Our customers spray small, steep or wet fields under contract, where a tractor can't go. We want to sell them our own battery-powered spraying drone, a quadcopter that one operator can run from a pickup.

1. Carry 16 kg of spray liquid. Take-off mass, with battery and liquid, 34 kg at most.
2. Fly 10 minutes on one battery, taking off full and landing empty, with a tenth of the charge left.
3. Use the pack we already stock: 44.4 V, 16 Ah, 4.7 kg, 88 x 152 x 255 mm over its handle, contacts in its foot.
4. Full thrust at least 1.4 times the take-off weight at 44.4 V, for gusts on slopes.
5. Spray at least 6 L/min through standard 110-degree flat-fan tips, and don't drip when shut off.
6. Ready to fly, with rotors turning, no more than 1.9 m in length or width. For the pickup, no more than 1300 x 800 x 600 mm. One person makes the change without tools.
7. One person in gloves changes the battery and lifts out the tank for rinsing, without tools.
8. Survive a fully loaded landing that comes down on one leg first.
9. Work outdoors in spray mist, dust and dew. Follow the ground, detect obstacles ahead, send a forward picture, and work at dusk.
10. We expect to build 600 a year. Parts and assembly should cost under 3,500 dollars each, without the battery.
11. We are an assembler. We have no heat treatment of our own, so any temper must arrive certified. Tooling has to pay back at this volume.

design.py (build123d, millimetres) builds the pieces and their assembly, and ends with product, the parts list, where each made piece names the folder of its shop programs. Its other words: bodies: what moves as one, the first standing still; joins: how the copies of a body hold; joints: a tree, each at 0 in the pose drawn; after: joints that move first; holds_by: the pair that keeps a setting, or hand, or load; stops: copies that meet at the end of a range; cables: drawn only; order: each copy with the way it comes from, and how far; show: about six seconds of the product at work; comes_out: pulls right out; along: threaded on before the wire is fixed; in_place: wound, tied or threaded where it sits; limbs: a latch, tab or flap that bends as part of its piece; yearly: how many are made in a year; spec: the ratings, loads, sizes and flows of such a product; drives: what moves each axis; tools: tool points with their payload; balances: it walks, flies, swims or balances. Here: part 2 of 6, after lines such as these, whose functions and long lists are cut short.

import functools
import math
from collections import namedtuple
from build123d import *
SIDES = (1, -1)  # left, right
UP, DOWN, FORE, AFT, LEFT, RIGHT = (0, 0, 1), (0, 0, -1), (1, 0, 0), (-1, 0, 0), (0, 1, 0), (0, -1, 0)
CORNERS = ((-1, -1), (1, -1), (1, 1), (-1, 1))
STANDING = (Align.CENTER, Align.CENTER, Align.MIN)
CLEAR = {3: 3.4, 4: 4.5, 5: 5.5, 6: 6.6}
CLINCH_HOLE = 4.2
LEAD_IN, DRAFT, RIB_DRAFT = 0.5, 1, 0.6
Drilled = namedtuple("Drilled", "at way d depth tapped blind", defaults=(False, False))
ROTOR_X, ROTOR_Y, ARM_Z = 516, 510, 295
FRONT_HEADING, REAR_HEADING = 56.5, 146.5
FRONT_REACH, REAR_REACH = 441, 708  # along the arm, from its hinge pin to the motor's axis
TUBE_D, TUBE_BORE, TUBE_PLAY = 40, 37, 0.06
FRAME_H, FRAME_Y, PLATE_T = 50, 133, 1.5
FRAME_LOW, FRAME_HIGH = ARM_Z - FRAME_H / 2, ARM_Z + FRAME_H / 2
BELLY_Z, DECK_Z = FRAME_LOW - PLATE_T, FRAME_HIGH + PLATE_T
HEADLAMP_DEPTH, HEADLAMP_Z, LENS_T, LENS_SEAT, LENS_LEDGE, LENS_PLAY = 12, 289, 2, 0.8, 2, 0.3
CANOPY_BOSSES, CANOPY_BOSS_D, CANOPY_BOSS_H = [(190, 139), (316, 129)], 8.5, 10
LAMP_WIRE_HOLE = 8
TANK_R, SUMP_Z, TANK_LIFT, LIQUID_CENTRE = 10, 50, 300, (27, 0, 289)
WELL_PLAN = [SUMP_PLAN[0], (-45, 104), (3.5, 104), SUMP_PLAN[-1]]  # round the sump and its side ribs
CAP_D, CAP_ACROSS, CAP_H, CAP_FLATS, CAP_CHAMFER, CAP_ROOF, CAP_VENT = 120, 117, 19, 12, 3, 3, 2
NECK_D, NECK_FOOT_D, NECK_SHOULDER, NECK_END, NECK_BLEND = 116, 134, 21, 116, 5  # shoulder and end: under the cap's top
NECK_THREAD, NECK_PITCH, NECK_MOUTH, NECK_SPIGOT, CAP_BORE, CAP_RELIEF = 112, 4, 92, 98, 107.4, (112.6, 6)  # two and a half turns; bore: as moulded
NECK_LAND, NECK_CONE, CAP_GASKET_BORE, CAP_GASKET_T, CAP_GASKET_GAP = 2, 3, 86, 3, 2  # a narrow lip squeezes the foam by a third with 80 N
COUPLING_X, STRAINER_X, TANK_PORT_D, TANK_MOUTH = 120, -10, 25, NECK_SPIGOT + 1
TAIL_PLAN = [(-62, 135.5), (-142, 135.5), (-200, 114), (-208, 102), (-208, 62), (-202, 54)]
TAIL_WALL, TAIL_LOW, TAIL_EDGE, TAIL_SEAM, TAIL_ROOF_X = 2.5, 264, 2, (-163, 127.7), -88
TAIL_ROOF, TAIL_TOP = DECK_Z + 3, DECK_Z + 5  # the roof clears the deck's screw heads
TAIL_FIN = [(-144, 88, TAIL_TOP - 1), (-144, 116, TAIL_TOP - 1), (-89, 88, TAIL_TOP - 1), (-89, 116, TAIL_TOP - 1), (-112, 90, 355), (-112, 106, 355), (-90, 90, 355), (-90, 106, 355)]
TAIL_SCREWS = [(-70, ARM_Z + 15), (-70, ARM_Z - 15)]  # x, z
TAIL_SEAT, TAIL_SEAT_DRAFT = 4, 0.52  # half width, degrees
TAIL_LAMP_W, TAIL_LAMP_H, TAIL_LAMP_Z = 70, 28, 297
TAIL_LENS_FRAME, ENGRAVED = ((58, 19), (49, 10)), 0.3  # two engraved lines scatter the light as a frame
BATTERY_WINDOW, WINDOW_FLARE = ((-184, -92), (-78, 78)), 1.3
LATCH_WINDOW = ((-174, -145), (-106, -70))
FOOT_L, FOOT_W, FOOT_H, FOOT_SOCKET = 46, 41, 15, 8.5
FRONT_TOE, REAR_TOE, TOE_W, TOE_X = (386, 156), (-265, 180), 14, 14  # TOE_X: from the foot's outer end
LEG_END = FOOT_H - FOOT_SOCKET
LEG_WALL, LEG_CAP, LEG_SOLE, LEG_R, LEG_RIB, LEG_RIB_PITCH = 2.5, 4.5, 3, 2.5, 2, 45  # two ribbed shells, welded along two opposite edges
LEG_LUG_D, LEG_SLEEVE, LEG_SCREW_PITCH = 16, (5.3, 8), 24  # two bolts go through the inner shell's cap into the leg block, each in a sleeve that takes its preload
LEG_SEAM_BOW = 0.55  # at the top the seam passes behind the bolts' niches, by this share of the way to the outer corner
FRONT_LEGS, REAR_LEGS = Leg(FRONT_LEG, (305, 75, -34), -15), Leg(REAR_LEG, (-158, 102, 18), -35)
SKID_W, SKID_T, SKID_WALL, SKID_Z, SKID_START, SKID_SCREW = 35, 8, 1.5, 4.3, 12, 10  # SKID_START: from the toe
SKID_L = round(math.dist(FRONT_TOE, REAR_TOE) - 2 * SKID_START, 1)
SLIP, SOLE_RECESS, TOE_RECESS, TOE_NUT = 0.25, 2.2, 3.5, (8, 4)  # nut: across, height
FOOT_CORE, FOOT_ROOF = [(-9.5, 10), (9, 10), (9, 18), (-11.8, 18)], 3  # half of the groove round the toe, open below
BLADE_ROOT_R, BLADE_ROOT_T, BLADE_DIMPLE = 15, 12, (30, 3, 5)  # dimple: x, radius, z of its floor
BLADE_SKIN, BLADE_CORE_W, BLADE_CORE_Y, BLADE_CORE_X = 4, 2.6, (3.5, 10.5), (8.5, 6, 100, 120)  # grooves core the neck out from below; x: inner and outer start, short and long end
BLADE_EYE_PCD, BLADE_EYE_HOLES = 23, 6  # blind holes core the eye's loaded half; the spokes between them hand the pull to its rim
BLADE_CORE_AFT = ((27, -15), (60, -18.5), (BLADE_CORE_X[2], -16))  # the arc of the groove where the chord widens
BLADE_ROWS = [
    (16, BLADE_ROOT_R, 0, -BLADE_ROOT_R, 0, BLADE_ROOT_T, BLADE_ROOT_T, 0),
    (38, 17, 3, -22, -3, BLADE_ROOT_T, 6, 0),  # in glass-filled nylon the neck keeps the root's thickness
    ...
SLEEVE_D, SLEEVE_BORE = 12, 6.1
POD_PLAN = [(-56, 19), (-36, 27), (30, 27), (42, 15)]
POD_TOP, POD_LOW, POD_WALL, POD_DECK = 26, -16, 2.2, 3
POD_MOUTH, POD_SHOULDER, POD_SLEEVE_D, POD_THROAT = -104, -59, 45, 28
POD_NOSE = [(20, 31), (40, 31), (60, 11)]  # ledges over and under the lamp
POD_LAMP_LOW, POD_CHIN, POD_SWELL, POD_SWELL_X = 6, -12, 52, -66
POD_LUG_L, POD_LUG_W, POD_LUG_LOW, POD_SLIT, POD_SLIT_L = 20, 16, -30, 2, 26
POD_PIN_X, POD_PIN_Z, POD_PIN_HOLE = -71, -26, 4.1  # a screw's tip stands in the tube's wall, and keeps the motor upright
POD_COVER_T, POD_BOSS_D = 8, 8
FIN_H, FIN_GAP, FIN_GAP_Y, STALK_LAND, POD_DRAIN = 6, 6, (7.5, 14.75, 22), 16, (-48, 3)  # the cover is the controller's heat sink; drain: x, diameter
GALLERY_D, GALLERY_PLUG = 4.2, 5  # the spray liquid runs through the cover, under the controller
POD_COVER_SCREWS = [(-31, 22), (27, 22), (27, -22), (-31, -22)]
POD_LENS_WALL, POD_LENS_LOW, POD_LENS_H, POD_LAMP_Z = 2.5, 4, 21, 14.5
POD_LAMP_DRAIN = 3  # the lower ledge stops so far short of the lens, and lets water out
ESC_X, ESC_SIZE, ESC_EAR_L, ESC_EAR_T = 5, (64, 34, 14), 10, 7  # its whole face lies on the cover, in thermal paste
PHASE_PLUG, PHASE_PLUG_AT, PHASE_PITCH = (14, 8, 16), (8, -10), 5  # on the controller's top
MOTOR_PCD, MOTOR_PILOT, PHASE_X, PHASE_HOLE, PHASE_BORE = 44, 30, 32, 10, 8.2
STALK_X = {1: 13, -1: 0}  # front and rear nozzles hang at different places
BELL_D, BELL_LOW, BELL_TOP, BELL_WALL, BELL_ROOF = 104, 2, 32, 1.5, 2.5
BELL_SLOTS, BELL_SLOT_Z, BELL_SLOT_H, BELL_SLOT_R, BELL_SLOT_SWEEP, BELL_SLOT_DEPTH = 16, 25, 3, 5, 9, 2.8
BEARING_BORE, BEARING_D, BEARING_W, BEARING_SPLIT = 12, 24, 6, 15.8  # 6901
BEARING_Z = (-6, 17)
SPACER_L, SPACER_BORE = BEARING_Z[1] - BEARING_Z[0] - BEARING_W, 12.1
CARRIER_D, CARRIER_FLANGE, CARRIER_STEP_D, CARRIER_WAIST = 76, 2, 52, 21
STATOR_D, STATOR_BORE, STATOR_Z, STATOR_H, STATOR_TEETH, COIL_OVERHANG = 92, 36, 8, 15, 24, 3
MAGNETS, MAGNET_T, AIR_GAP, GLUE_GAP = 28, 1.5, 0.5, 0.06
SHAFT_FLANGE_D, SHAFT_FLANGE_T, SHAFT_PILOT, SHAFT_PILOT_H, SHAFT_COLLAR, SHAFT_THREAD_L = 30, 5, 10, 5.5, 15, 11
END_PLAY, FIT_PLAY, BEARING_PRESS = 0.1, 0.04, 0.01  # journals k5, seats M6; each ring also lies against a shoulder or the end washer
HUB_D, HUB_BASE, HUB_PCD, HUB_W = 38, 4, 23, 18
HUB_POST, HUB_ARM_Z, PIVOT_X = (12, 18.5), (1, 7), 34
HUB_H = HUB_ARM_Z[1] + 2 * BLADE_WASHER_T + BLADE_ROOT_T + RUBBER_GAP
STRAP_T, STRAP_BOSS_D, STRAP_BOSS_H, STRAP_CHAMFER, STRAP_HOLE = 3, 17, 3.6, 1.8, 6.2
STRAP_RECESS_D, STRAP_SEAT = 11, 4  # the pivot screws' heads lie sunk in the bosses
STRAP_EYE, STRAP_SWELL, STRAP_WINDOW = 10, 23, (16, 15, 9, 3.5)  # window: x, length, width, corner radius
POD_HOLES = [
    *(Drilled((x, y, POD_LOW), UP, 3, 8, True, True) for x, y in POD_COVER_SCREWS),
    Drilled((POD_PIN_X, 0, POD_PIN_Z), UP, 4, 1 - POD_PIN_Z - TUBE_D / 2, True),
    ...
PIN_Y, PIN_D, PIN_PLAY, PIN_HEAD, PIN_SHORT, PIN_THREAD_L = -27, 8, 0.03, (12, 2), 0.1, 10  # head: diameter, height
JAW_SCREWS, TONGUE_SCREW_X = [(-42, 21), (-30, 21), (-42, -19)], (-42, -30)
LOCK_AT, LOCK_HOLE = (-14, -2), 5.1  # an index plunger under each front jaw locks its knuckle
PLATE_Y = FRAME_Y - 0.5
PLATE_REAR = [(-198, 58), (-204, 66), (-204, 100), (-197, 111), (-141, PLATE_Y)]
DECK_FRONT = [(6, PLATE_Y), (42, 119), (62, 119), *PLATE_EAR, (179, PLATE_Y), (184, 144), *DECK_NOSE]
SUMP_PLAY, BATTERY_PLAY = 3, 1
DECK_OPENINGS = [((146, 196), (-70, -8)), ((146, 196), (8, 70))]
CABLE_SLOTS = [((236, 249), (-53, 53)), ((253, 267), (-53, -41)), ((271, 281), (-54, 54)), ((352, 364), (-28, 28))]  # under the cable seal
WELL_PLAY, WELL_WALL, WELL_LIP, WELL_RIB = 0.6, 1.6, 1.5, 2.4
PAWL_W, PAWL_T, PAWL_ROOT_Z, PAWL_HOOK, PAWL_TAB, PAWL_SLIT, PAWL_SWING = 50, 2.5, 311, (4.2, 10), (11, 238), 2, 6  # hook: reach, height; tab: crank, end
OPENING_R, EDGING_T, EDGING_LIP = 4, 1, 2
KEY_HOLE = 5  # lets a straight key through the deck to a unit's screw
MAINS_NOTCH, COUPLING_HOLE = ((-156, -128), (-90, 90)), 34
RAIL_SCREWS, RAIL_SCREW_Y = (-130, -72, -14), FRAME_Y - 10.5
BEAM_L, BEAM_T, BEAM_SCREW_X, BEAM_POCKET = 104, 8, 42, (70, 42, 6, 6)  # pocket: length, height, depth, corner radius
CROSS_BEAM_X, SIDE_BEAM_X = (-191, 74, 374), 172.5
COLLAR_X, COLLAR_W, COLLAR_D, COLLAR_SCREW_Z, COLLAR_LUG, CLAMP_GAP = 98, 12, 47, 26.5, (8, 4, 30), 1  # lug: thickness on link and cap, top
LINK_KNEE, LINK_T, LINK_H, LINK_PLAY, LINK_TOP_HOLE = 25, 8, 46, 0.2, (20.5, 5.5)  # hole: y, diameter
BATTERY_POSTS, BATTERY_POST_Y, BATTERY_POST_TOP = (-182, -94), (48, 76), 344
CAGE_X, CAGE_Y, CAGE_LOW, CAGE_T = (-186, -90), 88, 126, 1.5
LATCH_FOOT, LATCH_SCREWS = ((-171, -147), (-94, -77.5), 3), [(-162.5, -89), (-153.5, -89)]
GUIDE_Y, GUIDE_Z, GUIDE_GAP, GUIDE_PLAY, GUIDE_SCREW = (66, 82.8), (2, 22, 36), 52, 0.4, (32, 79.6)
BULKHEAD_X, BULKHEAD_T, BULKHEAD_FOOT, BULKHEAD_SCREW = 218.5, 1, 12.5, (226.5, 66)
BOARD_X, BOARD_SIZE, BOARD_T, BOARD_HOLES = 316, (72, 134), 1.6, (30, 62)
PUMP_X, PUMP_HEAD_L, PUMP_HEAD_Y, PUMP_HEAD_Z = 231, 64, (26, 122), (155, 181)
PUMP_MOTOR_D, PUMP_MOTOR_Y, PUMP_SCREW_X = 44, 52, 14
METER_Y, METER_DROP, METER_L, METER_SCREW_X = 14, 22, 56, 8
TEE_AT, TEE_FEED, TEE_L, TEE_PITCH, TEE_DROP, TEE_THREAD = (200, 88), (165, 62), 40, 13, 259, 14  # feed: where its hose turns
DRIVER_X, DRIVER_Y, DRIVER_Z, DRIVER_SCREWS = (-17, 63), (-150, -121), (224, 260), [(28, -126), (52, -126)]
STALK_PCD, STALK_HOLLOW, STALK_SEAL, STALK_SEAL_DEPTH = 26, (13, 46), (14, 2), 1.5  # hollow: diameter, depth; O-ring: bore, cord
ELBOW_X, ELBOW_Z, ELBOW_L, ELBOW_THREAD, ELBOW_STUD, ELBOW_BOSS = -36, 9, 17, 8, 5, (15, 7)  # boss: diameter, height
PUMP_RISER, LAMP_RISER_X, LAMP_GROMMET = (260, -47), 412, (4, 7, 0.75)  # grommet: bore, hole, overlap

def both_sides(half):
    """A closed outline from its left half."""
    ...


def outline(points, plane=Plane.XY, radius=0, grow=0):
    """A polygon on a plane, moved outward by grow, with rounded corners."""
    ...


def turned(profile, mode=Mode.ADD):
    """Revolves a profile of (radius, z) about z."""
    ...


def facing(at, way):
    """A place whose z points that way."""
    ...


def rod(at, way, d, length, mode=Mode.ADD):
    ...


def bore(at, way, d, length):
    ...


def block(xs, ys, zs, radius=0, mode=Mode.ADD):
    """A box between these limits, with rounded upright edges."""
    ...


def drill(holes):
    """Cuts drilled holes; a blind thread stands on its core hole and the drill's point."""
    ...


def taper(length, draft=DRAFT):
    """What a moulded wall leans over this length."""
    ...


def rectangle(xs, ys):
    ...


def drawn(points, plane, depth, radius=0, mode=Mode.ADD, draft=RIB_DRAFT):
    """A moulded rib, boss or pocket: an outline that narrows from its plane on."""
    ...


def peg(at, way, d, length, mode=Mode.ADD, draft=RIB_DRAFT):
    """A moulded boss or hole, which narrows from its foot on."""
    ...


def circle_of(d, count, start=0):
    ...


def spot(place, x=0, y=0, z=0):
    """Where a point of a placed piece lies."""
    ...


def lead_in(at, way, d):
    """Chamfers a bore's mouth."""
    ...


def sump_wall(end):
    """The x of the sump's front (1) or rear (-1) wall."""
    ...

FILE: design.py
def filler_profile():
    lip, thread, spigot = -CAP_ROOF - CAP_GASKET_GAP, NECK_THREAD / 2, NECK_SPIGOT / 2
    return [(spigot - 1, -NECK_SHOULDER - 4), (spigot, -NECK_SHOULDER - 3), (spigot, -NECK_SHOULDER), (thread - 1.3, -NECK_SHOULDER), (thread, 1.3 - NECK_SHOULDER),
            (thread, lip - NECK_CONE), (NECK_MOUTH / 2 + NECK_LAND, lip)]


def make_filler_neck():
    profile = filler_profile()
    with BuildPart() as neck:
        turned([(NECK_MOUTH / 2, profile[0][1]), *profile, (NECK_MOUTH / 2, profile[-1][1])])
    return neck.part


def cap_room():
    with BuildPart() as room:
        peg((0, 0, -CAP_H), UP, CAP_BORE, CAP_H - CAP_ROOF)
        rod((0, 0, -CAP_H), UP, CAP_VENT, CAP_H)
    return room.part


def cap_moulding():
    rim = CAP_D / 2 - taper(CAP_H - CAP_CHAMFER)
    with BuildPart() as cap:
        turned([(0, 0), (rim - CAP_CHAMFER, 0), (rim, -CAP_CHAMFER), (CAP_D / 2, -CAP_H), (0, -CAP_H)])
        with BuildSketch(Plane.XY.offset(-CAP_H)):
            RegularPolygon(CAP_ACROSS / 2, CAP_FLATS, major_radius=False, rotation=180 / CAP_FLATS)
        extrude(amount=CAP_H, taper=DRAFT, mode=Mode.INTERSECT)
        add(cap_room(), mode=Mode.SUBTRACT)
    return cap.part


def make_tank_cap():
    with BuildPart() as cap:
        add(cap_moulding())
        bore((0, 0, -CAP_ROOF), DOWN, NECK_THREAD, CAP_H)
        bore((0, 0, -CAP_ROOF), DOWN, *CAP_RELIEF)
    return cap.part


def make_cap_gasket():
    with BuildPart() as gasket:
        with BuildSketch():
            Circle(CAP_RELIEF[0] / 2)
            Circle(CAP_GASKET_BORE / 2, mode=Mode.SUBTRACT)
        extrude(amount=CAP_GASKET_T)
    return gasket.part


# ---------------------------------------------------------------- tail


def tail_side(z):
    """The y of the cover's drafted flank at a height."""
    return TAIL_PLAN[0][1] + taper(FRAME_HIGH - z)


@functools.cache
def tail_body(inset):
    """The cover's skin, or with an inset the room under it: a drafted hood with two fins."""
    plan, roof = both_sides([(TAIL_PLAN[0][0] + 7, TAIL_PLAN[0][1]), *TAIL_PLAN[1:]]), TAIL_ROOF if inset else TAIL_TOP
    with BuildPart() as fin:
        ConvexPolyhedron([*TAIL_FIN, *((x, y, DECK_Z - 2 * TAIL_WALL) for x, y, z in TAIL_FIN[:4])])
        if inset:
            offset(amount=-inset, kind=Kind.INTERSECTION)
        else:
            fillet(fin.edges().filter_by_position(Axis.Z, TAIL_TOP, 2 * TAIL_TOP).group_by(Axis.Z)[-1], 3)
    with BuildPart() as body:
        loft([outline(plan, Plane.XY.offset(z), 6 - inset, taper(FRAME_HIGH - z) - inset) for z in (TAIL_LOW, roof)])
        fillet(body.edges().group_by(Axis.Z)[-1], TAIL_WALL / 2 if inset else TAIL_EDGE)
        add([fin.part, fin.part.mirror(Plane.XZ)])
        if inset:  # seats that bring the flanks to the rails under the screws
            x, z = TAIL_SCREWS[-1]
            for side in SIDES:
                ConvexPolyhedron([(x + end * (TAIL_SEAT + taper(level - z)), side * (FRAME_Y + TAIL_SEAT_DRAFT * taper(TAIL_SCREWS[0][1] - level) + y), level)
                                  for end in SIDES for y in (0, TAIL_WALL) for level in (z - TAIL_SEAT, roof)], mode=Mode.SUBTRACT)
    return body.part


def tail_arches():
    """Notches in the lower edge, over the rear legs."""
    with BuildPart() as arches:
        for side in SIDES:
            corners = [(x, side * y) for x, y in ((TAIL_PLAN[-3][0] - 9, 100), (TAIL_PLAN[1][0], 100), (TAIL_PLAN[1][0], 140), (TAIL_PLAN[-3][0] - 9, 140))]
            extrude(outline(corners, Plane.XY.offset(TAIL_LOW)), BELLY_Z - TAIL_LOW, taper=3 * DRAFT)
    return arches.part


def tail_lamp_window():
    with BuildPart() as window:
        for ledge, depth in ((0, LENS_SEAT), (LENS_LEDGE, TAIL_WALL)):
            with BuildSketch(Plane.YZ.offset(TAIL_PLAN[-1][0] + depth)):
                with Locations((0, TAIL_LAMP_Z)):
                    RectangleRounded(TAIL_LAMP_W - 2 * ledge, TAIL_LAMP_H - 2 * ledge, 1.5)
            extrude(amount=-TAIL_LAMP_W)
    return window.part


def tail_front():
    """What lies ahead of the cover's stepped front edge."""
    front, step, peak = TAIL_PLAN[0][0], FRAME_HIGH - 1, TAIL_FIN[-1][2] + 1
    edge = [(front, TAIL_LOW), (front - 3.1 * taper(step - TAIL_LOW), step), (TAIL_ROOF_X + 0.3, step), (TAIL_ROOF_X, TAIL_ROOF), (TAIL_ROOF_X - taper(peak - step), peak), (10, peak), (10, TAIL_LOW)]
    with BuildPart() as ahead:
        extrude(outline(edge, Plane.XZ), 2 * FRAME_Y, both=True)
    return ahead.part


@functools.cache
def tail_moulding():
    with BuildPart() as cover:
        add(tail_body(0))
        for hollow in (tail_body(TAIL_WALL), tail_arches(), tail_lamp_window(), tail_front()):
            add(hollow, mode=Mode.SUBTRACT)
        for xs, ys in (BATTERY_WINDOW, LATCH_WINDOW):
            block(xs, ys, (DECK_Z, TAIL_TOP), 3, Mode.SUBTRACT)
        mouth = [(BATTERY_WINDOW[0][i > 0], BATTERY_WINDOW[1][j > 0]) for i, j in CORNERS]
        loft([outline(mouth, Plane.XY.offset(TAIL_TOP - WINDOW_FLARE + grow), 3 + grow, grow) for grow in (0, WINDOW_FLARE)], mode=Mode.SUBTRACT)
        for side in SIDES:  # the seam, a V groove
            loft([outline([(TAIL_SEAM[0] + x, side * (TAIL_SEAM[1] + taper(FRAME_HIGH - z) + y)) for x, y in ((0, -0.7), (2.7, 2), (-2.7, 2))], Plane.XY.offset(z)) for z in (TAIL_LOW, TAIL_TOP)], mode=Mode.SUBTRACT)
    return cover.part


def tail_holes():
    return [Drilled((x, side * (tail_side(z) + 0.1), z), (0, -side, 0), CLEAR[3], TAIL_WALL + 1) for side in SIDES for x, z in TAIL_SCREWS]


def make_tail_cover():
    with BuildPart() as cover:
        add(tail_moulding())
        drill(tail_holes())
    return cover.part


def tail_lens_blank():
    with BuildPart() as lens:
        with BuildSketch():
            RectangleRounded(TAIL_LAMP_W - 2 * LENS_PLAY, TAIL_LAMP_H - 2 * LENS_PLAY, 1.5)
        extrude(amount=LENS_T)
    return lens.part


def make_tail_lens():
    with BuildPart() as lens:
        add(tail_lens_blank())
        with BuildSketch(Plane.XY.offset(LENS_T)):
            for width, height in TAIL_LENS_FRAME:
                Rectangle(width + ENGRAVED, height + ENGRAVED)
                Rectangle(width - ENGRAVED, height - ENGRAVED, mode=Mode.SUBTRACT)
        extrude(amount=-ENGRAVED, mode=Mode.SUBTRACT)
    return lens.part


# ---------------------------------------------------------------- landing gear


def middle(corners):
    return tuple(sum(c) / len(corners) for c in zip(*corners))


def leg_corners(rows, z):
    """A leg's section at any height."""
    (z0, upper), (z1, lower) = next(pair for pair in zip(rows, rows[1:]) if z >= pair[1][0])
    share = (z - z0) / (z1 - z0)
    return [(a[0] + share * (b[0] - a[0]), a[1] + share * (b[1] - a[1])) for a, b in zip(upper, lower)]


def leg_root(root, side):
    x, y, turn = root
    return Pos(x, side * y, ARM_Z) * Rot(0, 0, side * turn)


def leg_screws(place):
    return [spot(place, end * LEG_SCREW_PITCH / 2)[:2] for end in SIDES]


def leg_inside(start, end, z):
    """The room's corners at a height between two sections; the wall is measured square to the leaning faces."""
    upper, lower, corners = ([Vector(corner) for corner in section] for section in (start[1], end[1], leg_corners((start, end), z)))
    sides = []
    for k in range(4):
        along = (corners[k] - corners[k - 1]).normalized()
        inward = Vector(UP).cross(along)
        lean = (lower[k] + lower[k - 1] - upper[k] - upper[k - 1]).dot(inward) / 2 / (start[0] - end[0])
        sides.append(Axis(corners[k] + inward * LEG_WALL * math.hypot(1, lean), along))
    return [tuple(sides[k].intersect(sides[(k + 1) % 4]))[:2] for k in range(4)]


def leg_rows(leg):
    """The sections down to the toe's end, as the shells are drawn."""
    return [(z, [spot(Rot(0, 0, leg.turn), *corner)[:2] for corner in corners]) for z, corners in (*leg.rows, (LEG_END, leg.rows[-1][1]))]


def leg_bolts(leg):
    return leg_screws(Rot(0, 0, leg.turn) * leg_root(leg.root, 1))


def tongue(at, d, length):
    """A level outline, round about a point and widening from there along y."""
    with BuildSketch(Plane(at)) as shape:
        with BuildLine():
            end = CenterArc((0, 0), d / 2, 2 * DRAFT + 180 * (length > 0), 180 - 4 * DRAFT)
            Polyline(end @ 1, *((math.copysign(d / 2 + taper(abs(length), 2 * DRAFT), (end @ t).X), length) for t in (1, 0)), end @ 0)
        make_face()
    return shape.sketch


def leg_gate(leg):
    """The small flat on the knee's tip, where the gate is cut off."""
    z, corners = leg_rows(leg)[1]
    x, y = max(corners, key=lambda corner: abs(corner[0]))
    return Plane((x, y, z), z_dir=(x, 0, 0)).offset(-LEG_R)


def leg_body(leg, shell):
    """The leg's skin; on the inner shell (-1) with two lugs, and niches under them for washer and head."""
    with BuildPart() as body:
        loft([outline(corners, Plane.XY.offset(z), LEG_R) for z, corners in leg_rows(leg)], ruled=True)
        split(bisect_by=leg_gate(leg), keep=Keep.BOTTOM)
        for x, y in leg_bolts(leg) * (shell < 0):
            extrude(tongue((x, y, BELLY_Z), LEG_LUG_D, LEG_LUG_D), LEG_CAP, dir=DOWN)
            extrude(tongue((x, y, BELLY_Z - LEG_CAP), LEG_LUG_D - 0.4, -FRAME_H), FRAME_H, dir=DOWN, mode=Mode.SUBTRACT)
    return body.part


def leg_side(leg, shell):
    """All that lies on a shell's side of the seam, which follows the outlines of skin and room as seen along y."""
    def outermost(corners, k, radius):
        corner = Vector(corners[k])
        before, after = ((Vector(corners[n]) - corner).normalized() for n in (k - 1, k + 1))
        return corner + (before + after) * radius / before.cross(after).length + ((k - 1) * radius, 0)

    def seam(start, end, z):
        skin, room, walls = leg_corners((start, end), z), leg_inside(start, end, z), []
        for k in (0, 2):
            outer, inner = outermost(skin, k, LEG_R), outermost(room, k, LEG_R / 2)
            past = (outer - inner).normalized() / 2
            walls.append([((k - 1) * far, (outer + past).Y), outer + past, inner - past])
        bow = LEG_SEAM_BOW * (z > BELLY_Z - LEG_CAP)
        return [*walls[0], (walls[0][-1] + walls[1][-1]) / 2 * (1 - bow) + Vector(room[3]) * bow, *walls[1][::-1], (far, shell * far), (-far, shell * far)]

    rows, far = leg_rows(leg), 2 * ROTOR_X
    seams = [(z, seam(start, end, z)) for start, end in zip(rows, rows[1:]) for z in (start[0] - LEG_RIB / 4, end[0] + LEG_RIB / 4)]
    seams = [(BELLY_Z + FRAME_H, seams[0][1]), *seams, (LEG_END - FRAME_H, seams[-1][1])]
    return Solid.make_loft([Wire.make_polygon([(x, y, z) for x, y, *_ in corners]) for z, corners in seams], ruled=True)


def leg_room(leg, shell):
    """The cells between a shell's cap, ribs and sole; the lowest one holds the toe's nut."""
    rows = leg_rows(leg)

    def web(low, high):
        x, y = middle(leg_corners(rows, min(max(low, LEG_END), BELLY_Z)))
        corners = [(y + reach, z + edge * shell * taper(reach, RIB_DRAFT)) for reach, z, edge in ((-FRAME_H, low, -1), (FRAME_H, low, -1), (FRAME_H, high, 1), (-FRAME_H, high, 1))]
        extrude(outline(corners, Plane.YZ.offset(x)), FRAME_Y, both=True, mode=Mode.SUBTRACT)

    cells = []
    for start, end in zip(rows, rows[1:]):
        count = math.ceil((start[0] - end[0]) / LEG_RIB_PITCH)
        with BuildPart() as room:
            loft([outline(leg_inside(start, end, z), Plane.XY.offset(z), LEG_R / 2) for z, _ in (start, end)], ruled=True)
            for z in (end[0] + (start[0] - end[0]) * k / count for k in range(count + 1)):
                web(z - (LEG_CAP if z > BELLY_Z - 1 else LEG_RIB / 2), z + (LEG_SOLE if z < LEG_END + 1 else LEG_RIB / 2))
            for x, y in leg_bolts(leg) * (shell < 0):
                extrude(tongue((x, y, BELLY_Z), LEG_LUG_D + 2 * LEG_WALL, -FRAME_H), FRAME_H + 2 * LEG_CAP, dir=DOWN, mode=Mode.SUBTRACT)
            if end[0] == LEG_END:
                extrude(tongue((*middle(end[1]), LEG_END), CLEAR[5], -shell * CLEAR[5] / 2), LEG_SOLE + 1, dir=UP)
        cells += room.solids()
    return cells


def leg_shell(leg, shell, side):
    with BuildPart() as half:
        add(leg_body(leg, shell))
        add(leg_side(leg, shell), mode=Mode.INTERSECT)
        add(leg_room(leg, shell), mode=Mode.SUBTRACT)
        for x, y in leg_bolts(leg) * (shell < 0):
            peg((x, y, BELLY_Z), DOWN, LEG_SLEEVE[1] + SLIP, LEG_CAP, Mode.SUBTRACT)
        if side < 0:
            mirror(about=Plane.XZ, mode=Mode.REPLACE)
    return half.part


def skid_slot(length):
    """The skid's socket in a foot, which widens toward its mouth."""
    with BuildPart() as slot:
        half = SKID_W / 2 + SLIP / 2
        loft([outline(rectangle((-half, half), (SKID_Z, SKID_Z + SKID_T + SLIP)), Plane.YZ.offset(SKID_START - 0.5 + x), 1, taper(x, RIB_DRAFT)) for x in (0, length)], ruled=True)
    return slot.part

def foot_coring():
    """What is open from below: a groove round the toe, and the screws' holes."""
    with BuildPart() as cores:
        drawn(both_sides(FOOT_CORE), Plane.XY, FOOT_H - FOOT_ROOF, 1, draft=DRAFT)
        drawn(rectangle((FOOT_CORE[0][0] - 1, FOOT_CORE[1][0] - 1.5), (-TOE_W, TOE_W)), Plane.XY, TOE_RECESS, draft=DRAFT)
        peg((SKID_START + SKID_SCREW, 0, 0), UP, 2 * CLEAR[3], SOLE_RECESS)
        for x, d, top in ((0, CLEAR[5], LEG_END), (SKID_START + SKID_SCREW, CLEAR[3], SKID_Z)):
            rod((x, 0, 0), UP, d, top)
    return cores.part


def make_foot():
    """Its origin lies under the leg's toe; x runs along the skid."""
    pocket = TOE_W / 2 + SLIP
    with BuildPart() as foot:
        drawn(rectangle((-TOE_X, FOOT_L - TOE_X), (-FOOT_W / 2, FOOT_W / 2)), Plane.XY, FOOT_H, 2.5, draft=DRAFT)
        fillet(foot.edges().group_by(Axis.Z)[-1], 1.5)
        drawn(rectangle((-pocket, pocket), (-pocket, pocket)), Plane.XY.offset(FOOT_H), -FOOT_SOCKET, LEG_R, Mode.SUBTRACT)
        add(skid_slot(FOOT_L), mode=Mode.SUBTRACT)
        add(foot_coring(), mode=Mode.SUBTRACT)
    return foot.part


def skid_holes():
    return [Drilled((x, 0, SKID_T), DOWN, 3, SKID_T, True) for x in (SKID_SCREW, SKID_L - SKID_SCREW)]


def make_skid():
    with BuildPart() as skid:
        with BuildSketch(Plane.YZ):
            with Locations((0, SKID_T / 2)):
                RectangleRounded(SKID_W, SKID_T, SKID_WALL + 0.5)
                RectangleRounded(SKID_W - 2 * SKID_WALL, SKID_T - 2 * SKID_WALL, 0.5, mode=Mode.SUBTRACT)
        extrude(amount=SKID_L)
        drill(skid_holes())
    return skid.part


def make_front_left_leg_inner_shell():
    return leg_shell(FRONT_LEGS, -1, 1)


def make_front_left_leg_outer_shell():
    return leg_shell(FRONT_LEGS, 1, 1)


def make_front_right_leg_inner_shell():
    return leg_shell(FRONT_LEGS, -1, -1)


def make_front_right_leg_outer_shell():
    return leg_shell(FRONT_LEGS, 1, -1)


def make_rear_left_leg_inner_shell():
    return leg_shell(REAR_LEGS, -1, 1)


def make_rear_left_leg_outer_shell():
    return leg_shell(REAR_LEGS, 1, 1)


def make_rear_right_leg_inner_shell():
    return leg_shell(REAR_LEGS, -1, -1)


def make_rear_right_leg_outer_shell():
    return leg_shell(REAR_LEGS, 1, -1)


# ---------------------------------------------------------------- blades


def aerofoil(row, face):
    """The poles of a section's upper (1) or lower (-1) face, or of its camber line (0); it is thickest a third of the chord behind the leading edge."""
    lead, trail, (thickness, land, camber) = Vector(row[1:3]), Vector(row[3:5]), row[5:]
    edge, swell = Vector(0, face * land / 2), Vector(0, camber + face * (thickness - land) / 2)
    return [lead + (trail - lead) * along + edge + swell * rise for along, rise in ((0, 0), (0.1, 1.5), (0.55, 1.15), (1, 0))]


def blade_section(row):
    upper, lower = (aerofoil(row, face) for face in SIDES)
    with BuildSketch(Plane.YZ.offset(row[0])) as section:
        with BuildLine():
            Bezier(*upper)
            Line(upper[-1], lower[-1])
            Bezier(*lower[::-1])
            Line(lower[0], upper[0])
        make_face()
    return section.sketch


def blade_blank():
    """Eye and aerofoil, solid."""
    with BuildPart() as blank:
        with BuildSketch():
            Circle(BLADE_ROOT_R)
            Rectangle(BLADE_ROWS[0][0], 2 * BLADE_ROOT_R, align=(Align.MIN, Align.CENTER))
            Circle(SLEEVE_D / 2 + 0.1, mode=Mode.SUBTRACT)
        extrude(amount=BLADE_ROOT_T / 2, both=True)
        loft([blade_section(row) for row in BLADE_ROWS], ruled=True)
    return blank.part


def blade_coring(skin=BLADE_SKIN):
    """Half a ring of holes round the eye, and five grooves along the neck, so that the ribs between them lie in the line of pull."""
    (inner, outer), (start, beside, short, long) = BLADE_CORE_Y, BLADE_CORE_X
    with BuildPart() as grooves:
        with BuildSketch(Plane.XY.offset(-BLADE_ROOT_T)):
            with PolarLocations(BLADE_EYE_PCD / 2, BLADE_EYE_HOLES, start_angle=90, angular_range=180, endpoint=True):
                Circle(BLADE_CORE_W / 2)
            for x, end, y in ((beside, short, outer), (start, long, inner), (start, long, -inner), (beside, long, -outer)):
                with Locations(((x + end) / 2, y)):
                    SlotCenterToCenter(end - x, BLADE_CORE_W)
            SlotArc(Edge.make_three_point_arc(*BLADE_CORE_AFT), BLADE_CORE_W)
        extrude(amount=1.5 * BLADE_ROOT_T, taper=DRAFT)
        add(blade_blank().moved(Pos(0, 0, -skin)), mode=Mode.INTERSECT)
    return grooves.part


def blade(hand):
    with BuildPart() as body:
        add(blade_blank())
        add(blade_coring(), mode=Mode.SUBTRACT)
        x, radius, floor = BLADE_DIMPLE
        with Locations((x, 0, floor)):
            Cone(radius - 1, radius + 2, 3, align=STANDING, mode=Mode.SUBTRACT)
        if hand < 0:
            mirror(about=Plane.XZ, mode=Mode.REPLACE)
    return body.part


def make_anticlockwise_blade():
    return blade(1)


def make_clockwise_blade():
    return blade(-1)


# ---------------------------------------------------------------- motor pod


@functools.cache
def pod_room():
    """The controller's room, open below, with its screw bosses standing in it."""
    with BuildPart() as room:
        extrude(outline(both_sides(POD_PLAN), Plane.XY.offset(POD_LOW - 1), 3, grow=-POD_WALL), POD_TOP - POD_DECK - POD_LOW + 1)
        for x, y in POD_COVER_SCREWS:
            block((x - POD_BOSS_D / 2, x + (2 * POD_BOSS_D if x > 0 else POD_BOSS_D / 2)), (y - math.copysign(POD_BOSS_D / 2, y), 2 * y), (POD_LOW - 1, POD_TOP), 3, Mode.SUBTRACT)
    return room.part


def pod_casting(stock=0):
    """The pod as cast, with stock on the motor's seat and in the tube's bore."""
    nose = both_sides(POD_NOSE)
    chin = both_sides([(x - 1, y - 1) for x, y in POD_PLAN[1:]])
    cheek = both_sides([chin[0], POD_NOSE[0], (POD_PLAN[2][0] + 3, POD_NOSE[0][1])])
    with BuildPart() as pod:
        extrude(outline(both_sides(POD_PLAN), Plane.XY.offset(POD_LOW), 5), POD_TOP + stock - POD_LOW)
        extrude(outline(nose, Plane.XY.offset(POD_TOP - POD_DECK)), POD_DECK + stock)
        ConvexPolyhedron([*((x, y, z) for x, y in (*nose, chin[0], chin[-1]) for z in (POD_LAMP_LOW, POD_LAMP_LOW - POD_DECK)), *((x, y, POD_CHIN) for x, y in chin)])
        extrude(outline(cheek, Plane.XY.offset(POD_LAMP_LOW)), POD_TOP + stock - POD_LAMP_LOW)
        rod((POD_MOUTH, 0, 0), FORE, POD_SLEEVE_D, POD_PLAN[1][0] - POD_MOUTH)
        with Locations(facing((POD_SWELL_X, 0, 0), FORE)):
            Cone(POD_SLEEVE_D / 2, POD_SWELL / 2 - 0.3, 16, align=STANDING)  # the sleeve swells into the body
        block((POD_PLAN[0][0] - 0.4, 0), (-POD_SWELL, POD_SWELL), (POD_LUG_LOW, POD_LOW), mode=Mode.SUBTRACT)
        block((POD_MOUTH, POD_MOUTH + POD_LUG_L), (-POD_LUG_W / 2, POD_LUG_W / 2), (POD_LUG_LOW, 0), 1)
        rod((POD_PIN_X, 0, 0), DOWN, POD_BOSS_D + 1, -POD_PIN_Z)
        add(pod_room(), mode=Mode.SUBTRACT)
        block((POD_NOSE[-1][0] - POD_LAMP_DRAIN, POD_NOSE[-1][0]), (-POD_NOSE[0][1], POD_NOSE[0][1]), (POD_CHIN, POD_LAMP_LOW), mode=Mode.SUBTRACT)
        bore((POD_MOUTH, 0, 0), FORE, TUBE_D - 2 * stock, POD_SHOULDER - POD_MOUTH - stock)
        bore((POD_MOUTH, 0, 0), FORE, POD_THROAT, POD_PLAN[1][0] - POD_MOUTH - POD_BOSS_D)
        block((POD_MOUTH, POD_MOUTH + POD_SLIT_L), (-POD_SLIT / 2, POD_SLIT / 2), (POD_LUG_LOW, 0), mode=Mode.SUBTRACT)
    return pod.part


def make_motor_pod():
    with BuildPart() as pod:
        add(pod_casting())
        bore((0, 0, POD_TOP), DOWN, MOTOR_PILOT, POD_DECK)
        bore((PHASE_X, 0, POD_TOP), DOWN, PHASE_HOLE, POD_DECK)
        for x, y in circle_of(MOTOR_PCD, 4, 45):
            bore((x, y, POD_TOP), DOWN, CLEAR[4], POD_DECK)
        bore((POD_PLAN[-1][0], 0, POD_LAMP_Z), AFT, LAMP_WIRE_HOLE, 2 * POD_WALL)
        lead_in((0, 0, POD_TOP), DOWN, MOTOR_PILOT)
        lead_in((POD_MOUTH, 0, 0), FORE, TUBE_D)
        drill(POD_HOLES)
    return pod.part


def fin_gaps(end):
    """(from x, to x, y) of the cutter between the fins; the inner gaps stop at the nozzle's land, and a last cut blunts the outer fin's end."""
    back, front = POD_PLAN[0][0] - FIN_GAP, POD_PLAN[-1][0] + FIN_GAP
    inner = [(*xs, y) for y in FIN_GAP_Y[:-1] for xs in ((back, STALK_X[end] - STALK_LAND), (front, STALK_X[end] + STALK_LAND))]
    return [(start, stop, side * y) for side in SIDES for start, stop, y in (*inner, (back, front, FIN_GAP_Y[-1]), (back, POD_PLAN[1][0] - 2, POD_PLAN[1][1] - 1))]


def cover_holes(end):
    back, front, middle_z, boss = POD_PLAN[0][0], POD_PLAN[-1][0], POD_COVER_T / 2, POD_COVER_T + ELBOW_BOSS[1]
    mouths = (((back, 0, middle_z), FORE), ((front, 0, middle_z), AFT))
    return [
        *(Drilled((x, y, POD_COVER_T), DOWN, CLEAR[3], POD_COVER_T - FIN_H) for x, y in (*POD_COVER_SCREWS, *both_sides([(ESC_X, FIN_GAP_Y[-1])]))),
        Drilled((POD_DRAIN[0], FIN_GAP_Y[1], POD_COVER_T), DOWN, POD_DRAIN[1], POD_COVER_T - FIN_H),
        *(Drilled((STALK_X[end] + x, y, 0), UP, 3, POD_COVER_T, True) for x, y in circle_of(STALK_PCD, 4, 45)),
        *(Drilled(at, way, GALLERY_PLUG, GALLERY_PLUG + 1, True) for at, way in mouths),
        *(Drilled(at, way, GALLERY_D, (front - back) / 2) for at, way in mouths),
        Drilled((STALK_X[end], 0, 0), UP, GALLERY_D - 0.2, middle_z),
        Drilled((ELBOW_X, 0, boss), DOWN, ELBOW_THREAD, ELBOW_STUD + 1, True, True),
        Drilled((ELBOW_X, 0, boss), DOWN, GALLERY_D - 0.2, boss - middle_z),
    ]


def pod_cover(end):
    with BuildPart() as cover:
        extrude(outline(both_sides(POD_PLAN), radius=5), POD_COVER_T)
        rod((ELBOW_X, 0, POD_COVER_T), UP, *ELBOW_BOSS)
        with BuildSketch():
            for start, stop, y in fin_gaps(end):
                with Locations(((start + stop) / 2, y)):
                    SlotCenterToCenter(abs(stop - start), FIN_GAP)
        extrude(amount=FIN_H, mode=Mode.SUBTRACT)
        drill(cover_holes(end))
    return cover.part


def make_front_pod_cover():
    return pod_cover(1)


def make_rear_pod_cover():
    return pod_cover(-1)


def pod_lens_blank():
    """A band round the pod's nose, drafted from its lower edge."""
    plan = both_sides([(0, POD_NOSE[0][1]), *POD_NOSE[1:]])
    lean = POD_LENS_H * math.tan(math.radians(0.6))
    with BuildPart() as lens:
        loft([outline(plan, Plane.XY.offset(z), 3, grow=POD_LENS_WALL + lean - less) for z, less in ((0, 0), (POD_LENS_H, lean))])
        loft([outline(plan, Plane.XY.offset(z), 0.4, grow=0.04 + more) for z, more in ((0, 0), (POD_LENS_H, lean))], mode=Mode.SUBTRACT)
        split(bisect_by=Plane((POD_NOSE[0][0], 0, 0), z_dir=(POD_LENS_H, 0, -2 * lean)))
    return lens.part


def make_pod_lens():
    with BuildPart() as lens:
        add(pod_lens_blank())
        bore((POD_COVER_SCREWS[1][0], -BELL_D / 2, POD_LAMP_Z - POD_LENS_LOW), LEFT, CLEAR[3], BELL_D)
    return lens.part


def phase_key(grow=0):
    """The keyed nose of the motor's plug, across x."""
    half, high = PHASE_PLUG[1] / 2 - 1.2, PHASE_PLUG[2] - 1
    return outline([(-half, 1), (half, 1), (half, high - 2), (0, high), (-half, high)], Plane.YZ, grow=grow)


def controller_threads():
    return [Drilled((0, side * FIN_GAP_Y[-1], 0), UP, 3, ESC_EAR_T) for side in SIDES]


def make_speed_controller():
    (length, width, height), (x, y), (reach, across, tall) = ESC_SIZE, PHASE_PLUG_AT, PHASE_PLUG
    with BuildPart() as unit:
        block((-length / 2, length / 2), (-width / 2, width / 2), (0, height), 4)
        block((-ESC_EAR_L / 2, ESC_EAR_L / 2), (-FIN_GAP_Y[-1] - 2.4, FIN_GAP_Y[-1] + 2.4), (0, ESC_EAR_T), 2)
        block((x, x + reach), (y - across / 2, y + across / 2), (height, height + tall))
        extrude(phase_key().moved(Pos(x, y, height)), reach / 2 + 0.5, mode=Mode.SUBTRACT)
        drill(controller_threads())
    return unit.part


def make_phase_plug():
    length, width, height = PHASE_PLUG
    with BuildPart() as plug:
        block((-length, 0), (-width / 2, width / 2), (0.2, height), 1)
        extrude(phase_key(0.02), length / 2)
    return plug.part


# ---------------------------------------------------------------- motor


def carrier_holes():
    return [*(Drilled((x, y, 0), UP, 4, STATOR_Z, True) for x, y in circle_of(MOTOR_PCD, 4, 45)), Drilled((PHASE_X, 0, 0), UP, PHASE_HOLE + 0.5, CARRIER_FLANGE)]


def carrier_profiles():
    """(radius, z) of the pilot, the stator's post and the two bearing seats, each from its end face inward."""
    low, top, c = BEARING_Z[0], BEARING_Z[1] + BEARING_W, LEAD_IN
    seat, pilot, post, step = (BEARING_D - BEARING_PRESS) / 2, (MOTOR_PILOT - FIT_PLAY) / 2, (STATOR_BORE - GLUE_GAP) / 2, CARRIER_STEP_D / 2
    return (
        [(pilot - c, low), (pilot, low + c), (pilot, 0), (CARRIER_D / 2, 0)],
        [(post - c, top), (post, top - c), (post, STATOR_Z), (step, STATOR_Z), (step, CARRIER_FLANGE), (CARRIER_D / 2, CARRIER_FLANGE)],
        *([(seat + c, z), (seat, z + way * c), (seat, z + way * BEARING_W), (CARRIER_WAIST / 2, z + way * BEARING_W)] for z, way in ((low, 1), (top, -1))),
    )


def make_stator_carrier():
    pilot, post, lower_seat, upper_seat = carrier_profiles()
    with BuildPart() as carrier:
        turned([*pilot, *post[::-1], *upper_seat, *lower_seat[::-1]])
        drill(carrier_holes())
    return carrier.part


def make_stator():
    root, tip = CARRIER_STEP_D / 2 + 4, STATOR_D / 2
    with BuildPart() as stator:
        with BuildSketch():
            Circle(tip)
            with PolarLocations(tip, STATOR_TEETH, 180 / STATOR_TEETH):
                Rectangle(2 * (tip - root), 2.5, mode=Mode.SUBTRACT)
            Circle(STATOR_BORE / 2, mode=Mode.SUBTRACT)
        extrude(amount=STATOR_H)
        with BuildSketch(Plane.XY.offset(-COIL_OVERHANG)):
            with PolarLocations((root + tip) / 2 - 2, STATOR_TEETH):
                Rectangle(tip - root - 1, 7)  # coils
        extrude(amount=STATOR_H + 2 * COIL_OVERHANG)
    return stator.part


def make_magnet_ring():
    inside, outside = STATOR_D / 2 + AIR_GAP, BELL_D / 2 - BELL_WALL - GLUE_GAP / 2
    with BuildPart() as ring:
        with BuildSketch():
            Circle(outside)
            Circle(inside, mode=Mode.SUBTRACT)
            with PolarLocations(inside, MAGNETS):
                Rectangle(2 * MAGNET_T, 2, mode=Mode.SUBTRACT)
        extrude(amount=STATOR_H)
    return ring.part


def bell_bore():
    """The bell's inside as (radius, z), from the mouth up; the magnet ring stops on the step."""
    seat, step = BELL_D / 2 - BELL_WALL, STATOR_Z + STATOR_H
    return [(seat + 0.4, BELL_LOW), (seat, BELL_LOW + 0.4), (seat, step), (seat - 0.5, step + 0.5), (seat - 0.5, BELL_TOP - BELL_ROOF)]


def make_motor_bell():
    rim = BELL_D / 2
    with BuildPart() as bell:
        turned([*bell_bore(), (SHAFT_PILOT / 2, BELL_TOP - BELL_ROOF), (SHAFT_PILOT / 2, BELL_TOP), (rim - 1, BELL_TOP), (rim, BELL_TOP - 1), (rim, BELL_LOW)])
        path = rim - BELL_SLOT_DEPTH + BELL_SLOT_R
        with BuildSketch(Plane.XY.offset(BELL_SLOT_Z)):
            with PolarLocations(0, BELL_SLOTS):
                SlotArc(Edge.make_circle(path, start_angle=-BELL_SLOT_SWEEP / 2, end_angle=BELL_SLOT_SWEEP / 2), 2 * BELL_SLOT_R)
        extrude(amount=BELL_SLOT_H, mode=Mode.SUBTRACT)
        for x, y in circle_of(HUB_PCD, 4, 45):
            bore((x, y, BELL_TOP), DOWN, CLEAR[3], BELL_ROOF)
    return bell.part


def shaft_holes():
    return [Drilled((x, y, BELL_TOP - BELL_ROOF), DOWN, 3, SHAFT_FLANGE_T, True) for x, y in circle_of(HUB_PCD, 4, 45)]


def shaft_profile():
    """(radius, z) from the lower end to the pilot that centres bell and hub."""
    low, flange, c = BEARING_Z[0] - END_PLAY, BELL_TOP - BELL_ROOF, LEAD_IN
    journal, pilot, collar = (BEARING_BORE + BEARING_PRESS / 2) / 2, (SHAFT_PILOT - FIT_PLAY) / 2, BEARING_Z[1] + BEARING_W
    return [(journal - c, low), (journal, low + c), (journal, collar), (SHAFT_COLLAR / 2, collar), (SHAFT_COLLAR / 2, flange - SHAFT_FLANGE_T),
            (SHAFT_FLANGE_D / 2, flange - SHAFT_FLANGE_T), (SHAFT_FLANGE_D / 2, flange), (pilot, flange), (pilot, flange + SHAFT_PILOT_H - c), (pilot - c, flange + SHAFT_PILOT_H)]


def make_bearing_spacer():
    """It stands between the inner rings, so that no force of pressing goes through the balls."""
    with BuildPart() as spacer:
        Cylinder(SHAFT_COLLAR / 2, SPACER_L, align=STANDING)
        bore((0, 0, 0), UP, SPACER_BORE, SPACER_L)
    return spacer.part


def make_motor_shaft():
    profile = shaft_profile()
    with BuildPart() as shaft:
        turned([(0, profile[0][1]), *profile, (0, profile[-1][1])])
        drill([*shaft_holes(), Drilled((0, 0, profile[0][1]), UP, 5, SHAFT_THREAD_L, True, True)])
    return shaft.part


# ---------------------------------------------------------------- propeller hub


def hub_web(d=HUB_D):
    with BuildSketch() as web:
        Circle(d / 2)
        SlotCenterToCenter(2 * PIVOT_X, HUB_W)
        fillet(web.vertices().filter_by_position(Axis.X, -d / 2, d / 2), 8.5)
    return web.sketch


def make_propeller_hub():
    with BuildPart() as hub:
        Cylinder(HUB_D / 2, HUB_BASE, align=STANDING)
        extrude(hub_web().moved(Pos(0, 0, HUB_ARM_Z[0])), HUB_BASE - HUB_ARM_Z[0])
        with BuildSketch(Plane.XY.offset(HUB_ARM_Z[0])):
            SlotCenterToCenter(2 * PIVOT_X, HUB_W)
        extrude(amount=HUB_H - HUB_ARM_Z[0])
        block((-HUB_POST[0], HUB_POST[0]), (-HUB_W, HUB_W), (HUB_BASE, HUB_H), mode=Mode.SUBTRACT)
        for end in SIDES:
            block((end * HUB_POST[1], end * 2 * PIVOT_X), (-HUB_W, HUB_W), (HUB_ARM_Z[1], HUB_H), mode=Mode.SUBTRACT)
            bore((end * PIVOT_X, 0, 0), UP, 6, HUB_H)
        bore((0, 0, 0), UP, SHAFT_PILOT, HUB_BASE)
        for x, y in circle_of(HUB_PCD, 4, 45):
            bore((x, y, 0), UP, CLEAR[3], HUB_BASE)
    return hub.part


def make_hub_strap():
    x, length, width, corner = STRAP_WINDOW
    with BuildPart() as strap:
        with BuildSketch():
            add(hub_web(STRAP_SWELL))
            Circle(STRAP_EYE / 2, mode=Mode.SUBTRACT)
            with GridLocations(2 * x, 0, 2, 1):
                RectangleRounded(length, width, corner, mode=Mode.SUBTRACT)
        extrude(amount=STRAP_T)
        for end in SIDES:
            rod((end * PIVOT_X, 0, STRAP_T), UP, STRAP_BOSS_D, STRAP_BOSS_H)
        chamfer(strap.edges().group_by(Axis.Z)[-1], STRAP_CHAMFER)
        for end in SIDES:
            bore((end * PIVOT_X, 0, 0), UP, STRAP_HOLE, STRAP_T + STRAP_BOSS_H)
            bore((end * PIVOT_X, 0, STRAP_SEAT), UP, STRAP_RECESS_D, STRAP_BOSS_H)
    return strap.part


def make_pivot_sleeve():
    with BuildPart() as sleeve:
        Cylinder(SLEEVE_D / 2, HUB_H - HUB_ARM_Z[1], align=STANDING)
        bore((0, 0, 0), UP, SLEEVE_BORE, HUB_H)
    return sleeve.part


# ---------------------------------------------------------------- where the arms lie

ARMS = [(1, 1), (1, -1), (-1, 1), (-1, -1)]  # front left, front right, rear left, rear right
PODS = [Pos(end * ROTOR_X, side * ROTOR_Y, ARM_Z) * Rot(0, 0, side * (FRONT_HEADING if end > 0 else REAR_HEADING)) for end, side in ARMS]
ROOTS = [pod * Pos(-(FRONT_REACH if end > 0 else REAR_REACH), 0, 0) for pod, (end, side) in zip(PODS, ARMS)]
BEAMS = [*(Pos(x, 0, ARM_Z) * Rot(0, 0, 90) for x in CROSS_BEAM_X), *(Pos(SIDE_BEAM_X, side * (PLATE_Y - BEAM_T / 2), ARM_Z) * Rot(0, 0, 90 + 90 * side) for side in SIDES)]
HINGES = [root * Rot(90 - 90 * side, 0, 0) for root, (end, side) in zip(ROOTS, ARMS)]  # on the right, the same pieces lie upside down
HINGE_SCREWS = [spot(hinge, *screw)[:2] for hinge in HINGES for screw in JAW_SCREWS]
HINGE_PINS = [spot(hinge, 0, PIN_Y)[:2] for hinge in HINGES]
FRONT_LOCKS = [spot(hinge, *LOCK_AT)[:2] for hinge in HINGES[:2]]
BEAM_SCREWS = [spot(beam, end * BEAM_SCREW_X)[:2] for beam in BEAMS for end in SIDES]
FLANGE_SCREWS = [(x, side * RAIL_SCREW_Y) for side in SIDES for x in RAIL_SCREWS]
LEG_ROOTS = [leg_root(leg.root, side) for leg in (FRONT_LEGS, REAR_LEGS) for side in SIDES]
LEG_SCREWS = [screw for root in LEG_ROOTS for screw in leg_screws(root)]
GUIDE_SCREWS = [(sum(CAGE_X) / 2 + i * GUIDE_SCREW[0], j * GUIDE_SCREW[1]) for i, j in CORNERS]
BOARD_SCREWS = [(BOARD_X + i * BOARD_HOLES[0], j * BOARD_HOLES[1]) for i, j in CORNERS]
PUMP_SCREWS = [(PUMP_X + end * PUMP_SCREW_X, side * PUMP_MOTOR_Y) for side in SIDES for end in SIDES]
METER_SCREWS = [(PUMP_X + end * METER_SCREW_X, side * METER_Y) for side in SIDES for end in SIDES]
TEES = [Pos(TEE_AT[0], side * TEE_AT[1], ARM_Z) * Rot(0, 0, -90 * side) for side in SIDES]
LINK_X = spot(ROOTS[2], COLLAR_X, LINK_KNEE)[0]
COLLARS = [hinge * Pos(COLLAR_X, 0, 0) for hinge in HINGES[2:]]
STAY_FITTINGS = [Plane((LINK_X, side * FRAME_Y, ARM_Z), FORE, (0, side, 0)).location for side in SIDES]


# ---------------------------------------------------------------- centre frame


def folded(centre_line, thickness, plane=Plane.XY):
    """The section of a bent sheet; its inside radius is one thickness."""
    with BuildSketch(plane) as section:
        with BuildLine() as path:
            FilletPolyline(centre_line, radius=1.5 * thickness)
        trace(path.line, thickness)
    return section.sketch


def well_outline(z, gap):
    return outline(both_sides(WELL_PLAN), Plane.XY.offset(z), TANK_R + gap, TANK_R + gap)

def well_gap(z):
    """How far the well's drafted bore stands off the sump."""
    return WELL_PLAY + taper(z - BELLY_Z + WELL_LIP, RIB_DRAFT)


def well_bore():
    low, top = BELLY_Z - WELL_LIP, DECK_Z + WELL_LIP
    with BuildPart() as room:
        loft([well_outline(z, gap) for z, gap in ((low, WELL_PLAY), (FRAME_HIGH, well_gap(FRAME_HIGH)), (top, well_gap(top) + WELL_WALL / 2))], ruled=True)
    return room.part


def pawl_face():
    """(x, z) down the pawl's inner face, from its hook to the end of its cranked tab."""
    face, hook, (crank, tip) = sump_wall(1) + WELL_PLAY, BELLY_Z - WELL_LIP, PAWL_TAB
    return [(face, hook), (face + taper(4), hook - 4), (face + crank, tip + 8), (face + crank + 1, tip)]


def make_tank_well():
    """Lines the sump's way through both plates, and walls the mains off from it. Its ribs stand between the plates, and a pawl in its front wall holds the tank down."""
    (face, low), (reach, ramp), deck = pawl_face()[0], PAWL_HOOK, Plane.XY.offset(FRAME_HIGH)
    with BuildPart() as well:
        loft([well_outline(z, well_gap(min(z, FRAME_HIGH)) + WELL_WALL) for z in (low, FRAME_HIGH, DECK_Z + WELL_LIP)], ruled=True)
        for side in SIDES:
            drawn(rectangle((WELL_PLAN[0][0], WELL_PLAN[0][0] + WELL_RIB), (0, side * WELL_PLAN[1][1])), deck, -FRAME_H)
            drawn(rectangle((0, CROSS_BEAM_X[1] - BEAM_T / 2 - SLIP), (side * BEAM_SCREW_X, side * (BEAM_SCREW_X + WELL_RIB))), deck, -FRAME_H)
        extrude(outline([(face, FRAME_HIGH), *pawl_face(), *((x + PAWL_T, z) for x, z in pawl_face()[::-1]), (face + PAWL_T, FRAME_HIGH)], Plane.XZ), PAWL_W / 2, both=True)
        add(well_bore(), mode=Mode.SUBTRACT)
        for side in SIDES:
            block((0, FRAME_Y), (side * PAWL_W / 2, side * (PAWL_W / 2 + PAWL_SLIT)), (low, PAWL_ROOT_Z), mode=Mode.SUBTRACT)
        hook = [(face + 1, low), (face - reach, low), (face - reach + 0.1, low + 1.5), (face + 1, low + ramp)]
        ConvexPolyhedron([(x, side * (PAWL_W / 2 - 1 - taper(z - low)), z) for x, z in hook for side in SIDES])
    return well.part


def frame_plate(front, openings, holes):
    with BuildPart() as plate:
        extrude(outline(both_sides(PLATE_REAR + front), radius=3), PLATE_T)
        extrude(well_outline(0, SUMP_PLAY), PLATE_T, mode=Mode.SUBTRACT)
        bay_y = BATTERY_POST_Y[1] + BATTERY_PLAY
        for xs, ys in (((BATTERY_POSTS[0] - BATTERY_PLAY, BATTERY_POSTS[1] + BATTERY_PLAY), (-bay_y, bay_y)), *openings):
            block(xs, ys, (0, PLATE_T), OPENING_R, Mode.SUBTRACT)
        with BuildSketch():
            for d, places in ((CLEAR[4], HINGE_SCREWS + BEAM_SCREWS), (CLEAR[3] + 0.4, FLANGE_SCREWS), *holes):
                with Locations(places):
                    Circle(d / 2)
        extrude(amount=PLATE_T, mode=Mode.SUBTRACT)
    return plate.part


def make_deck_plate():
    return frame_plate(DECK_FRONT, DECK_OPENINGS + CABLE_SLOTS, [
        (LAMP_GROMMET[1], [(LAMP_RISER_X, 0)]),
        (COUPLING_HOLE, [(COUPLING_X, 0)]),
        (PIN_D + 0.4, HINGE_PINS),
        (CLEAR[4], LEG_SCREWS),
        (KEY_HOLE, [(x, y) for x, y in PUMP_SCREWS + METER_SCREWS + DRIVER_SCREWS if x < PUMP_X]),
        (CLINCH_HOLE, BOARD_SCREWS + LATCH_SCREWS + both_sides([BULKHEAD_SCREW])),
        (CLEAR[3] + 0.4, both_sides(CANOPY_BOSSES)),
    ])
